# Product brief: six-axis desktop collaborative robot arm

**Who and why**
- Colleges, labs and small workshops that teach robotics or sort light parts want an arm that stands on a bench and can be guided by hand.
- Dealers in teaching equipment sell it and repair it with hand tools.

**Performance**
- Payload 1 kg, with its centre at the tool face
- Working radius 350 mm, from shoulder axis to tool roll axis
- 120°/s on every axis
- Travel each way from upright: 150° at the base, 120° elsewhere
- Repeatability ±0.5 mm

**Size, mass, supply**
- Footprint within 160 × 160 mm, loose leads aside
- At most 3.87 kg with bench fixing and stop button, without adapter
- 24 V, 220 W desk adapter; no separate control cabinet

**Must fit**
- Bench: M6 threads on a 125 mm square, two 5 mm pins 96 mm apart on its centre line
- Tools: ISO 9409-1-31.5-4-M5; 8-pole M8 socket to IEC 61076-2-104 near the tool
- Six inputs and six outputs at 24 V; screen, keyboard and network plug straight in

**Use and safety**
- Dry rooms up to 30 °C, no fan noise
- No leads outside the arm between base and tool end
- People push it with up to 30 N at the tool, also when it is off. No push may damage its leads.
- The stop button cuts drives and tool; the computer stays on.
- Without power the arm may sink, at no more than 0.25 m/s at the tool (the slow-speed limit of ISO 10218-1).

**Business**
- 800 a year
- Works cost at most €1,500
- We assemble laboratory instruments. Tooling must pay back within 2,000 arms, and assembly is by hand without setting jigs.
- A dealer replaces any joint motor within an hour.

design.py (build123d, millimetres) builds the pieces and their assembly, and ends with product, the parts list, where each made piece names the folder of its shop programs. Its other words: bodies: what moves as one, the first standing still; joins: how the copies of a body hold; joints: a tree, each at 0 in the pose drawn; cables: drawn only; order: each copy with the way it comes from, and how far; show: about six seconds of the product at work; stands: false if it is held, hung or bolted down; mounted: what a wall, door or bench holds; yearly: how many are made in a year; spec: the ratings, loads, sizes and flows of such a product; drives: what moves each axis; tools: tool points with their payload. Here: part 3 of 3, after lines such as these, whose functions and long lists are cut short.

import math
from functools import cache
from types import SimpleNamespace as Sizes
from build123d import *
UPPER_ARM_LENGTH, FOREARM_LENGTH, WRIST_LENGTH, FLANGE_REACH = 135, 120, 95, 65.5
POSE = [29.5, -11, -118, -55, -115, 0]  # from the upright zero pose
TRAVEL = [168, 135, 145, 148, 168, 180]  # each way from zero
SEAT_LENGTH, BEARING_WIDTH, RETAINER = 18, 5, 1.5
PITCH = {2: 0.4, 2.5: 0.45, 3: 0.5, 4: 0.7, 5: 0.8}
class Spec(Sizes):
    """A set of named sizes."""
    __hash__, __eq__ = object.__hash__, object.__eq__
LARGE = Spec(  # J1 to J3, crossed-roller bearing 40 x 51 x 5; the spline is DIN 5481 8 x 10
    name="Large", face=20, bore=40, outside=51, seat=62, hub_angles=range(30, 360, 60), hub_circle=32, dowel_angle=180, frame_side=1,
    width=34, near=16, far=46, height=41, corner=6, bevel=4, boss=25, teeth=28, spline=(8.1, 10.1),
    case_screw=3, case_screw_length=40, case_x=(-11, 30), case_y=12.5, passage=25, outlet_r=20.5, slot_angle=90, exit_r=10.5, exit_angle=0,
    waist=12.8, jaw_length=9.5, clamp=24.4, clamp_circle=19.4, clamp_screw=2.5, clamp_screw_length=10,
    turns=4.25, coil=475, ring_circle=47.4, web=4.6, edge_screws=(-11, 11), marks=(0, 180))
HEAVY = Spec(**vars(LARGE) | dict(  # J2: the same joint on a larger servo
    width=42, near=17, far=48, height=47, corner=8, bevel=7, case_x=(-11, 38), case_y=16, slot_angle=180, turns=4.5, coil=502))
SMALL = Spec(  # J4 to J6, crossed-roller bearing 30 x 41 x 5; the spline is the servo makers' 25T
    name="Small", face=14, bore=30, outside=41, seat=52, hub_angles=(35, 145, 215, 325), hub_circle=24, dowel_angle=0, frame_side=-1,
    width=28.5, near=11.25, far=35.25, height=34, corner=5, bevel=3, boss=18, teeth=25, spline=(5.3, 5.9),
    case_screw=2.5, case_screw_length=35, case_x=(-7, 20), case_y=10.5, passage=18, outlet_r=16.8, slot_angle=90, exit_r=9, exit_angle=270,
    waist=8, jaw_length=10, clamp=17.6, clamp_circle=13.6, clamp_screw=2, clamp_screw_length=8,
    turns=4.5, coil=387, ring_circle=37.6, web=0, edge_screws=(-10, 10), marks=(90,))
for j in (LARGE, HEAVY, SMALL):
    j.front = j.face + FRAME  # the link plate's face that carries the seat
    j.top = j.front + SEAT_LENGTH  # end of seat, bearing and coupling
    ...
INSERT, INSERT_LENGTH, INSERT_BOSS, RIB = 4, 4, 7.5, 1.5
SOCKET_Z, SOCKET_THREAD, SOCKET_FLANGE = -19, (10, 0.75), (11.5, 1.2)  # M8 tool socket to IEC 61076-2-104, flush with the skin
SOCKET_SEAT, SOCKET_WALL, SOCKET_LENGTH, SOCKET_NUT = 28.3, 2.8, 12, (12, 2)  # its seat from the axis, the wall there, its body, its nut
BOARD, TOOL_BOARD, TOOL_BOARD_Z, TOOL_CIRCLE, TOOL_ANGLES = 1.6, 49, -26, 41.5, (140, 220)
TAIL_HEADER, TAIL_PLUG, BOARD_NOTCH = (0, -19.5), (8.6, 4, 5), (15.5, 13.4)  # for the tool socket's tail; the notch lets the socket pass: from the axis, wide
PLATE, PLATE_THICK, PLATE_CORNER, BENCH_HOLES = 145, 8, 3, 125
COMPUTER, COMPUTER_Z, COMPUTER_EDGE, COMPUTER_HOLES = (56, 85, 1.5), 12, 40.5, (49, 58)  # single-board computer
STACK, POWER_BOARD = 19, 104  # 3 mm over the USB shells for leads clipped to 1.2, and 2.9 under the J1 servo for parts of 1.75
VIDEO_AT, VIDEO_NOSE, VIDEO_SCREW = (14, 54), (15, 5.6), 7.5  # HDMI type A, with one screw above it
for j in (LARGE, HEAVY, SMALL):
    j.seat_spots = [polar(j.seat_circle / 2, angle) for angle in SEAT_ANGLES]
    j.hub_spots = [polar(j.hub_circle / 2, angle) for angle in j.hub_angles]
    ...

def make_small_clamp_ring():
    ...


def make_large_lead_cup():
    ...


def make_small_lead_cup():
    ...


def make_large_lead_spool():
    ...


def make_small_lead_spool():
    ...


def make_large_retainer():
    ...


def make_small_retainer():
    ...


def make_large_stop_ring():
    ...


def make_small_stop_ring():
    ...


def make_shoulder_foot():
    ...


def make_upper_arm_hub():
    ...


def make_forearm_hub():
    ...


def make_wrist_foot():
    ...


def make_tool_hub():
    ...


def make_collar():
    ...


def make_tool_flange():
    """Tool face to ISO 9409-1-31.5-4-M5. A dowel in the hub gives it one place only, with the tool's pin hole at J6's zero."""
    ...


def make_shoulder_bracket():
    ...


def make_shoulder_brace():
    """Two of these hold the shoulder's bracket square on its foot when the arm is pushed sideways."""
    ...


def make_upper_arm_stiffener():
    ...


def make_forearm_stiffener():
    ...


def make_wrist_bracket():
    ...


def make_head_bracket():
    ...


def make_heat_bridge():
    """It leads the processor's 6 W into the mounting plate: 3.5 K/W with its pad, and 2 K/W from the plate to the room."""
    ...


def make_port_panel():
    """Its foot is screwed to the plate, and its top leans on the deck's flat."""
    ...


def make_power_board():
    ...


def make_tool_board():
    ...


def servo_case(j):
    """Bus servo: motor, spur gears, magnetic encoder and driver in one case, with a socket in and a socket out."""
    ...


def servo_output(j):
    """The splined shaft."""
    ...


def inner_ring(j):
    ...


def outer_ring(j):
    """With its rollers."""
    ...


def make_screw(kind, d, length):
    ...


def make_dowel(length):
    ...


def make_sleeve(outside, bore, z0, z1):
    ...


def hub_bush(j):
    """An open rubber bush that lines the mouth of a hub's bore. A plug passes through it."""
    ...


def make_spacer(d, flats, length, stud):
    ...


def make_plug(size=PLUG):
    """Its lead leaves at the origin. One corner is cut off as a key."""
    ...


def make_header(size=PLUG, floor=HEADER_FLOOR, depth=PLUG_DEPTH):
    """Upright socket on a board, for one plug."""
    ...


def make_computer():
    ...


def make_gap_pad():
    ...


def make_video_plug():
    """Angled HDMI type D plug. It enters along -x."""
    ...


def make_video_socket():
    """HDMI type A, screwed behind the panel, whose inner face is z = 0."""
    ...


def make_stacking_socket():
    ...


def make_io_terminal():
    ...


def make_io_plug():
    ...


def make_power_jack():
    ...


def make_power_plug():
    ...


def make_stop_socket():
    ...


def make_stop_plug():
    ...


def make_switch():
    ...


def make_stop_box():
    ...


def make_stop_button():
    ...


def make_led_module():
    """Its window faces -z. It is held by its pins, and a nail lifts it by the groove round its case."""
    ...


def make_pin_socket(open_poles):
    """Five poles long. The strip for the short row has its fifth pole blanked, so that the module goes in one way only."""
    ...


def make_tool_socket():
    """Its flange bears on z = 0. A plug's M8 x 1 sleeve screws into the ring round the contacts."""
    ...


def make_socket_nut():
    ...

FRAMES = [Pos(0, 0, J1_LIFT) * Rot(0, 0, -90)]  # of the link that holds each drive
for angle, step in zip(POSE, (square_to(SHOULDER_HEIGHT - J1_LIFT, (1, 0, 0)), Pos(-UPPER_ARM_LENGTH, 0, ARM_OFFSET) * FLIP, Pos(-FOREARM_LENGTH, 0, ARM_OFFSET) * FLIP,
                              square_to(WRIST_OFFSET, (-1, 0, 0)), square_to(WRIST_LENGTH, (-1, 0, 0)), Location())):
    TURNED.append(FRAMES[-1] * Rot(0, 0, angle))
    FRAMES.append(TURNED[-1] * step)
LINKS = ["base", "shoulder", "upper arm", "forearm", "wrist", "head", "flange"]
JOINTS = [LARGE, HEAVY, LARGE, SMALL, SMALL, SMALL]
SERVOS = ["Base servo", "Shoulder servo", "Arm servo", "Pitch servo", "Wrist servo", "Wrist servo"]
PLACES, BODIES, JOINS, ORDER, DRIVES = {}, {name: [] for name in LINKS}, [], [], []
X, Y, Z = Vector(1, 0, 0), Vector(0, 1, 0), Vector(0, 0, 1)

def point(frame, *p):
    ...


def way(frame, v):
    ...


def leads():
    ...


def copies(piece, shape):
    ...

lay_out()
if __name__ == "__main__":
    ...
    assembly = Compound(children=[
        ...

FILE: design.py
        *copies("Small clamp ring", make_small_clamp_ring()),  # Small clamp ring
        *copies("Large lead cup", make_large_lead_cup()),  # Large lead cup
        *copies("Small lead cup", make_small_lead_cup()),  # Small lead cup
        *copies("Large lead spool", make_large_lead_spool()),  # Large lead spool
        *copies("Small lead spool", make_small_lead_spool()),  # Small lead spool
        *copies("Shoulder foot", make_shoulder_foot()),  # Shoulder foot
        *copies("Upper arm hub", make_upper_arm_hub()),  # Upper arm hub
        *copies("Forearm hub", make_forearm_hub()),  # Forearm hub
        *copies("Wrist foot", make_wrist_foot()),  # Wrist foot
        *copies("Tool hub", make_tool_hub()),  # Tool hub
        *copies("Collar", make_collar()),  # Collar
        *copies("Tool flange", make_tool_flange()),  # Tool flange
        *copies("Shoulder brace", make_shoulder_brace()),  # Shoulder brace
        *copies("Wrist bracket", make_wrist_bracket()),  # Wrist bracket
        *copies("Head bracket", make_head_bracket()),  # Head bracket
        *copies("Shoulder bracket", make_shoulder_bracket()),  # Shoulder bracket
        *copies("Upper arm stiffener", make_upper_arm_stiffener()),  # Upper arm stiffener
        *copies("Forearm stiffener", make_forearm_stiffener()),  # Forearm stiffener
        *copies("Large retainer", make_large_retainer()),  # Large retainer
        *copies("Small retainer", make_small_retainer()),  # Small retainer
        *copies("Large stop ring", make_large_stop_ring()),  # Large stop ring
        *copies("Small stop ring", make_small_stop_ring()),  # Small stop ring
        *copies("Heat bridge", make_heat_bridge()),  # Heat bridge
        *copies("Port panel", make_port_panel()),  # Port panel
        *copies("Power board", make_power_board()),  # Power board
        *copies("Tool board", make_tool_board()),  # Tool board
        *copies("Base servo", servo_case(LARGE)),  # Base servo
        *copies("Base servo output", servo_output(LARGE)),  # Base servo output
        *copies("Shoulder servo", servo_case(HEAVY)),  # Shoulder servo
        *copies("Shoulder servo output", servo_output(HEAVY)),  # Shoulder servo output
        *copies("Arm servo", servo_case(LARGE)),  # Arm servo
        *copies("Arm servo output", servo_output(LARGE)),  # Arm servo output
        *copies("Pitch servo", servo_case(SMALL)),  # Pitch servo
        *copies("Pitch servo output", servo_output(SMALL)),  # Pitch servo output
        *copies("Wrist servo", servo_case(SMALL)),  # Wrist servo
        *copies("Wrist servo output", servo_output(SMALL)),  # Wrist servo output
        *copies("Large bearing inner ring", inner_ring(LARGE)),  # Large bearing inner ring
        *copies("Large bearing outer ring", outer_ring(LARGE)),  # Large bearing outer ring
        *copies("Small bearing inner ring", inner_ring(SMALL)),  # Small bearing inner ring
        *copies("Small bearing outer ring", outer_ring(SMALL)),  # Small bearing outer ring
        *copies("Button screw M3x8", make_screw("button", 3, 8)),  # Button screw M3x8
        *copies("Button screw M3x6", make_screw("button", 3, 6)),  # Button screw M3x6
        *copies("Button screw M2.5x8", make_screw("button", 2.5, 8)),  # Button screw M2.5x8
        *copies("Countersunk screw M3x16", make_screw("sunk", 3, 16)),  # Countersunk screw M3x16
        *copies("Countersunk screw M4x16", make_screw("sunk", 4, 16)),  # Countersunk screw M4x16
        *copies("Cap screw M3x40", make_screw("cap", 3, 40)),  # Cap screw M3x40
        *copies("Dowel 3x10", make_dowel(10)),  # Dowel 3x10
        *copies("Dowel 3x8", make_dowel(8)),  # Dowel 3x8
        *copies("Button screw M2.5x25", make_screw("button", 2.5, 25)),  # Button screw M2.5x25
        *copies("Countersunk screw M3x10", make_screw("sunk", 3, 10)),  # Countersunk screw M3x10
        *copies("Button screw M3x12", make_screw("button", 3, 12)),  # Button screw M3x12
        *copies("Pan screw M2x5", make_screw("pan", 2, 5)),  # Pan screw M2x5
        *copies("Cap screw M3x16", make_screw("cap", 3, 16)),  # Cap screw M3x16
        *copies("Button screw M3x20", make_screw("button", 3, 20)),  # Button screw M3x20
        *copies("Button screw M3x25", make_screw("button", 3, 25)),  # Button screw M3x25
        *copies("Dowel 3x30", make_dowel(30)),  # Dowel 3x30

        *copies("Dowel 3x35", make_dowel(35)),  # Dowel 3x35
        *copies("Cap screw M3x35", make_screw("cap", 3, 35)),  # Cap screw M3x35
        *copies("Cap screw M2.5x35", make_screw("cap", 2.5, 35)),  # Cap screw M2.5x35
        *copies("Cap screw M2.5x30", make_screw("cap", 2.5, 30)),  # Cap screw M2.5x30
        *copies("Cap screw M3x6", make_screw("cap", 3, 6)),  # Cap screw M3x6
        *copies("Plastics screw 2.9x13", make_screw("pan", 2.9, 13)),  # Plastics screw 2.9x13
        *copies("Cap screw M2.5x10", make_screw("cap", 2.5, 10)),  # Cap screw M2.5x10
        *copies("Cap screw M2x8", make_screw("cap", 2, 8)),  # Cap screw M2x8
        *copies("Large hub bush", hub_bush(LARGE)),  # Large hub bush
        *copies("Small hub bush", hub_bush(SMALL)),  # Small hub bush
        *copies("Insert", make_sleeve(INSERT, 3, -INSERT_LENGTH, 0)),  # Insert
        *copies("Spacer sleeve", make_sleeve(5, 2.7, 0, COMPUTER_Z - PLATE_THICK)),  # Spacer sleeve
        *copies("Spacer M2.5x19", make_spacer(2.5, 5, STACK, 10)),  # Spacer M2.5x19
        *copies("Spacer M3x40", make_spacer(3, 5.5, SMALL.face - TOOL_BOARD_Z, 4)),  # Spacer M3x40
        *copies("Spacer M3x6", make_spacer(3, 5.5, SMALL.face - SMALL.height - TOOL_BOARD_Z, 4)),  # Spacer M3x6
        *copies("Computer", make_computer()),  # Computer
        *copies("Stacking socket", make_stacking_socket()),  # Stacking socket
        *copies("Gap pad", make_gap_pad()),  # Gap pad
        *copies("Video plug", make_video_plug()),  # Video plug
        *copies("Video socket", make_video_socket()),  # Video socket
        *copies("IO terminal", make_io_terminal()),  # IO terminal
        *copies("IO plug", make_io_plug()),  # IO plug
        *copies("Power jack", make_power_jack()),  # Power jack
        *copies("Power plug", make_power_plug()),  # Power plug
        *copies("Ferrite", make_sleeve(19, 4.4, 0, 30)),  # Ferrite
        *copies("Power switch", make_switch()),  # Power switch
        *copies("Switch header", make_header()),  # Switch header
        *copies("Switch plug", make_plug()),  # Switch plug
        *copies("Bus header", make_header()),  # Bus header
        *copies("Tool header", make_header()),  # Tool header
        *copies("Bus plug", make_plug()),  # Bus plug
        *copies("Tail header", make_header(TAIL_PLUG, 1, 3)),  # Tail header
        *copies("Tail plug", make_plug(TAIL_PLUG)),  # Tail plug
        *copies("Stop socket", make_stop_socket()),  # Stop socket
        *copies("Stop plug", make_stop_plug()),  # Stop plug
        *copies("Stop box", make_stop_box()),  # Stop box
        *copies("Stop button", make_stop_button()),  # Stop button
        *copies("LED module", make_led_module()),  # LED module
        *copies("Pin socket", make_pin_socket(5)),  # Pin socket
        *copies("Keyed pin socket", make_pin_socket(4)),  # Keyed pin socket
        *copies("Socket nut", make_socket_nut()),  # Socket nut
        *copies("Tool socket", make_tool_socket()),  # Tool socket
    ])


def made(material, finish, *names):
    return {name: {"folder": name.lower().replace(" ", "_"), "material": material, "finish": finish} for name in names}


def bought(name, finish, grams, material="PA6", **more):
    return {"bought": name, "finish": finish, "material": material, "grams": grams, **more}


def thread(d, points, z0, z1, male=False, pitch=None):
    return [{"male": male, "d": d, "pitch": pitch or PITCH[d], "from": [x, y, z0], "to": [x, y, z1]} for x, y in points]


def peak_torque(name):
    """At the output, from the motor's constant, the driver's limit and the gears."""
    s = SERVO_DATA[name]
    return round(VOLTS / (s.rpm * math.tau / 60) * s.amps * s.ratio * s.passes, 1)


def servo(name, j, grams):
    s, back, shaft = SERVO_DATA[name], j.face - j.height, 3 if j is SMALL else 9
    unit = (f"bus servo {VOLTS} V RS-485 with brushless motor of {s.ohms} ohm, spur gearbox {s.ratio}:1, splined shaft, driver and 14-bit absolute encoder, "
            f"{peak_torque(name)} N m at its limit of {s.amps} A, {6 * s.rpm / s.ratio:g} deg/s")
    return {name: bought(unit, "black anodised aluminium", grams - shaft, "aluminium 6061-T6", threads=thread(3, [(0, 0)], back, back + 5)),
            name + " output": bought(unit, "steel", shaft, "alloy steel 42CrMo4")}


def bearing(j, number, grams):
    unit = f"slim crossed-roller bearing {number}, {j.bore} x {j.outside} x {BEARING_WIDTH}, without clearance when fitted"
    return {f"{j.name} bearing {side} ring": bought(unit, "steel", share * grams, "bearing steel 100Cr6") for side, share in (("inner", 0.35), ("outer", 0.65))}


def to_pose(*angles):
    return {f"J{k + 1}": angle - POSE[k] for k, angle in enumerate(angles)}


# Each motor's free speed and winding, its driver's current limit, the ratio of its gears and the share that they pass. A third of the peak is rated.
# The servos that bear weight are chosen by their heat at a standstill: outer-rotor motors, geared as low as 120 deg/s allows
VOLTS = 24
SERVO_DATA = {"Base servo": Spec(rpm=13000, ohms=4.3, amps=5.6, ratio=200, passes=0.42),
              "Shoulder servo": Spec(rpm=10000, ohms=1.8, amps=4.5, ratio=400, passes=0.64),  # a motor 28 across
              "Arm servo": Spec(rpm=10000, ohms=4, amps=2.6, ratio=400, passes=0.64),  # 23 across
              **dict.fromkeys(("Pitch servo", "Wrist servo"), Spec(rpm=12000, ohms=10.4, amps=1.5, ratio=400, passes=0.59))}  # 18 across; one type for J4 to J6
PEAK = [peak_torque(name) for name in SERVOS]
STANDARDS = {"Cap": "ISO4762", "Button": "ISO7380", "Countersunk": "ISO10642", "Pan": "ISO7045", "Plastics": "TAPPING", "Dowel": "ISO2338"}

product = {
    "name": "Six-axis collaborative robot arm, 1 kg, 350 mm",
    "yearly": 800,
    "pieces": {
        **made("PC-ABS", "white plastic", *[f"{link} {half}" for link in ("Shoulder", "Upper arm", "Forearm", "Wrist", "Head") for half in ("body", "cover")],
               "Shoulder ring", "Elbow ring", "Wrist ring"),
        **made("TPE", "white plastic", "Screw cap"),
        **made("PC-ABS", "#4d5563 plastic", "Base housing"),
        **made("aluminium 6061-T6", "aluminium", "Mounting plate", "Deck", "Post", "Large seat", "Small seat", "Small coupling", "Shoulder foot", "Upper arm hub",
               "Forearm hub", "Wrist foot", "Tool hub", "Collar", "Tool flange", "Shoulder brace", "Wrist bracket", "Head bracket",
               "Upper arm stiffener", "Forearm stiffener", "Heat bridge", "Large clamp ring", "Small clamp ring"),
        **made("acetal (POM)", "white plastic", "Large lead cup", "Small lead cup"),
        **made("PA6", "black plastic", "Large lead spool", "Small lead spool"),
        **made("aluminium 7075-T6", "aluminium", "Shoulder bracket"),
        **made("alloy steel 42CrMo4", "steel", "Large coupling"),
        **made("stainless spring steel 301", "stainless steel", "Large retainer", "Small retainer", "Large stop ring", "Small stop ring"),
        **made("aluminium 5052-H32", "black anodised aluminium", "Port panel"),
        **made("FR4", "green", "Power board", "Tool board"),
        **servo("Base servo", LARGE, 215),
        **servo("Shoulder servo", HEAVY, 355),
        **servo("Arm servo", LARGE, 230),
        **servo("Pitch servo", SMALL, 105),
        **servo("Wrist servo", SMALL, 105),
        **bearing(LARGE, "RAU4005", 32),
        **bearing(SMALL, "RAU3005", 25),
        **{name: {"bought": f"{STANDARDS[name.split()[0]]} {name.split()[-1]}"} for name in PLACES if name.split()[0] in STANDARDS},
        **{f"{j.name} hub bush": bought(f"open grommet for a {j.hub_bore} hole", "black rubber", 0.3, "rubber EPDM") for j in (LARGE, SMALL)},
        "Insert": {"bought": "INSERT M3x4"},
        "Spacer sleeve": bought("spacer sleeve 2.7 x 5 x 4", "brass", 0.5, "brass C360"),
        "Spacer M2.5x19": bought("hexagon spacer M2.5 x 19, male and female", "brass", 3, "brass C360", threads=thread(2.5, [(0, 0)], 0, -10, True) + thread(2.5, [(0, 0)], STACK, STACK - 8)),
        "Spacer M3x40": bought("hexagon spacer M3 x 40, male and female", "aluminium", 2.8, "aluminium 6061-T6", threads=thread(3, [(0, 0)], 0, -4, True) + thread(3, [(0, 0)], 40, 32)),
        "Spacer M3x6": bought("hexagon spacer M3 x 6, male and female", "brass", 1.2, "brass C360", threads=thread(3, [(0, 0)], 0, -4, True) + thread(3, [(0, 0)], 6, 1)),
        "Computer": bought("single-board computer 85 x 56, quad-core 1.5 GHz, 5 V 2 A, 4 USB, network, 2 HDMI", "#1f6b3a plastic", 46, "FR4"),
        "Gap pad": bought("thermal gap pad 15 x 12 x 1, 6 W/mK, self-adhesive", "grey rubber", 0.5, "silicone"),
        "Video plug": bought("angled HDMI type D plug on a flat extension lead", "black plastic", 2),
        "Video socket": bought("HDMI type A socket with flange, on the flat extension lead", "steel", 4, threads=thread(3, [(0, VIDEO_SCREW)], 0, -5)),
        "Stacking socket": bought("stacking socket 2 x 5, pitch 2.54, 3 A a pin", "black plastic", 2),
        "IO terminal": bought("pluggable terminal header, 7-pole, pitch 3.5, 8 A", "#3aa04a plastic", 3),
        "IO plug": bought("pluggable screw terminal plug, 7-pole, pitch 3.5, 8 A", "#3aa04a plastic", 5),
        "Power jack": bought("DC jack 5.5 x 2.5 for boards, 24 V 10 A", "black plastic", 4),
        "Power plug": bought("DC plug 5.5 x 2.5 on the lead of the 24 V 9.2 A desk adapter, which bears 28 V on its output", "black plastic", 6, "PVC"),
        "Ferrite": bought("ferrite sleeve 19 x 30, moulded on the adapter's lead", "black plastic", 22, "PVC"),
        "Power switch": {"bought": "SWITCH rocker", "finish": "black plastic"},
        "Switch header": bought("keyed header, 2-pole, 10 A", "white plastic", 1),
        "Switch plug": bought("keyed latching plug, 2-pole, 10 A", "white plastic", 0.6),
        "Bus header": bought("keyed header, 4-pole, 8 A", "white plastic", 1),
        "Tool header": bought("keyed header, 4-pole, 8 A", "white plastic", 1),
        "Bus plug": bought("keyed latching plug, 4-pole, 8 A", "white plastic", 0.6),
        "Tail header": bought("keyed header, 2 x 4 poles, pitch 2, 2 A", "white plastic", 0.4),
        "Tail plug": bought("keyed latching plug, 2 x 4 poles, pitch 2, 2 A", "white plastic", 0.3),
        "Stop socket": bought("pluggable terminal header, 4-pole, pitch 2.5", "#e8501e plastic", 1.5),
        "Stop plug": bought("pluggable terminal plug with hood, 4-pole, pitch 2.5", "#e8501e plastic", 4),
        "Stop box": bought("emergency stop switch in its box, latching, 2 NC, each with 1000 ohm in series, 24 V 3 A", "#f2c400 plastic", 95, "ABS"),
        "Stop button": bought("emergency stop switch in its box, latching, 2 NC, each with 1000 ohm in series, 24 V 3 A", "#c0281e plastic", 25, "ABS"),
        "LED module": bought("controller module 24 x 24 x 14 with 5 x 5 LEDs, button and inertial sensor, 5 V 0.5 A", "#2a3242 plastic", 8, "PC"),
        "Pin socket": bought("socket strip, 5-pole, pitch 2.54, 5 high, 3 A a pin", "black plastic", 0.3),
        "Keyed pin socket": bought("socket strip, 5-pole with one pole blanked, pitch 2.54, 5 high, 3 A a pin", "black plastic", 0.3),
        "Tool socket": bought("M8 panel socket, 8-pole, front mounting, with tail, 24 V 1.5 A", "blackened steel", 6, "brass C360",
                              threads=thread(SOCKET_THREAD[0], [(0, 0)], 0, -SOCKET_LENGTH + 3, True, SOCKET_THREAD[1])),
        "Socket nut": bought("panel nut M10 x 0.75, 12 across flats", "steel", 0.8, "brass C360", threads=thread(SOCKET_THREAD[0], [(0, 0)], 0, -SOCKET_NUT[1], False, SOCKET_THREAD[1])),
    },
    "bodies": BODIES,
    "joins": JOINS,  # splines are clamped; bearings, dowels, bushes and caps are pressed; plugs, stacking socket and LED module are plugged, and the inner plugs latch
    "joints": [{"name": f"J{k + 1}", "type": "hinge", "on": LINKS[k], "moves": LINKS[k + 1], "at": point(FRAMES[k], 0, 0, j.top - BEARING_WIDTH / 2), "axis": way(FRAMES[k], Z),
                "range": [-TRAVEL[k] - POSE[k], TRAVEL[k] - POSE[k]]} for k, j in enumerate(JOINTS)],
    # With 1 kg in the worst pose J2 holds 8.1 N m, J3 4.2, J4 1.7, and J5 1.25 if the load lies 50 off the flange: all under rated. That takes 1.4, 0.7, 0.4 and 0.3 A,
    # and makes 3.4, 2, 1.4 and 0.8 W of heat. Held so for hours in a room of 25 C, J2's case comes to about 50 C in its shut shell; the servos cut out at 70.
    # There are no holding brakes. After a stop, or without power, the relay lays 0.5 ohm across the servo rail, and the motors brake:
    # with 1 kg at reach J2 and J3 then sink at under 20 deg/s and J4 at 25, together 0.23 m/s at the tool.
    "drives": [{"joint": f"J{k + 1}", "by": by, "rated": round(PEAK[k] / 3, 1), "peak": PEAK[k], "speed": 120, "brake": False} for k, by in enumerate(DRIVES)],
    "tools": [{"on": "Tool flange-1", "at": point(FRAMES[6], 0, 0, FLANGE_REACH), "payload_kg": 1}],
    # Rails:
    #   24 V in, 9.2 A: desk adapter, power lead, jack, 10 A fuse, rocker switch (two red leads), surge clamp, reverse-polarity guard.
    #   24 V servos: through a transistor that ramps the rail up in 30 ms, a changeover relay and a shunt. All six at rated torque and full speed take 6 A;
    #     holding the load takes 0.4 A of the rail, so any one can reach its peak. The controller reads the shunt and slows the arm at 7.5 A; a latching comparator cuts at 8 A.
    #     The stop box has two closed contacts, each with 1000 ohm in series and its own pair in the stop lead, behind a resettable fuse. One pair holds the
    #     transistor on and the other the relay, each through a comparator that wants some 12 mA: a pressed button or a cut wire gives none, and a short 24.
    #     If one pair drops out alone, the controller opens the other's switch too. Transistor and relay each cut all six drives
    #     while the logic stays on. The controller reads the rail behind each, and will not start if one has failed shut, or if the braking path is open.
    #     Lowering 1 kg at full speed gives back 20 W for a second; a chopper burns up to 42 W, and holds the rail under 27 V.
    #   24 V, 1 A for the output terminal: a current-limited switch, which the stop button also turns off.
    #   5 V, 3 A: step-down converter on the power board, to the computer through the stacking socket, and to the motion controller.
    #   24 V, 1.5 A in the head: fuse and reverse guard on the tool board, to the M8 socket (its tail, 8 x 0.14 mm2) and the LED module's 5 V converter.
    # Drives: each servo has its driver and encoder inside. One lead of four poles (24 V, RS-485 A and B, ground) runs from the power board to J1, on from servo
    #   to servo, and to the tool board. The power board biases the idle bus to 275 mV, and clamps both lines with a TVS array at its header.
    #   There is no fan: the processor's heat goes into the mounting plate.
    #   Through J1 to J5 the lead is four flexing tapes of 8 x 0.125, with rolled copper 0.05 thick: 0.6 mm2 each for 24 V and ground, good for 8 A. They are bought
    #   cut to length, with their plugs and their creased folds. Only the coil moves, on 20 thicknesses of radius or more, with 0.1 % of strain from stop to stop.
    #   The two leads that lie still, to J1 and to the tool board, are flat, 4 x 0.75 mm2.
    # Six inputs and six outputs at 24 V lie on the two terminals in the port panel; a flat lead brings one video output there.
    "cables": leads(),
    # Screws are of class 10.9. Medium threadlocker is for those that touch only metal, and not for the four under the posts, which are to come out first.
    # It cracks PC-ABS: screws that bear on plastic or go into inserts are put in dry, M2 at 0.05 N m and M3 at 0.15.
    # With covers and flange off, the links on J1 and J5 are undone with a short key under the next servo; for J4, the J5 servo comes out first.
    # A clamp ring's screws lie open once the link on its joint is off.
    "order": ORDER,  # each plug comes on its lead, which is threaded before its joint is closed
    "show": [{"move": to_pose(60, 15, -100, -25, -90, 0), "seconds": 1.2}, {"move": to_pose(60, 52, -92, -54, -90, 0), "seconds": 0.8},
             {"move": to_pose(60, 10, -85, -5, -90, 0), "seconds": 0.7}, {"move": to_pose(-20, -15, -60, 45, 0, 90), "seconds": 1},
             {"move": to_pose(-110, 15, -100, -25, -90, 180), "seconds": 1}, {"move": to_pose(-110, 52, -92, -54, -90, 180), "seconds": 0.7},
             {"move": to_pose(*POSE), "seconds": 1.5}],
    "stands": False,
    "mounted": ["Mounting plate-1"],
    "spec": {"grams": 3300 + 450 + 120,
             "volts": VOLTS, "watts": 220, "mates": [["Tool flange-1", "PCD 31.5"], ["Mounting plate-1", "holes 125"]]},
}
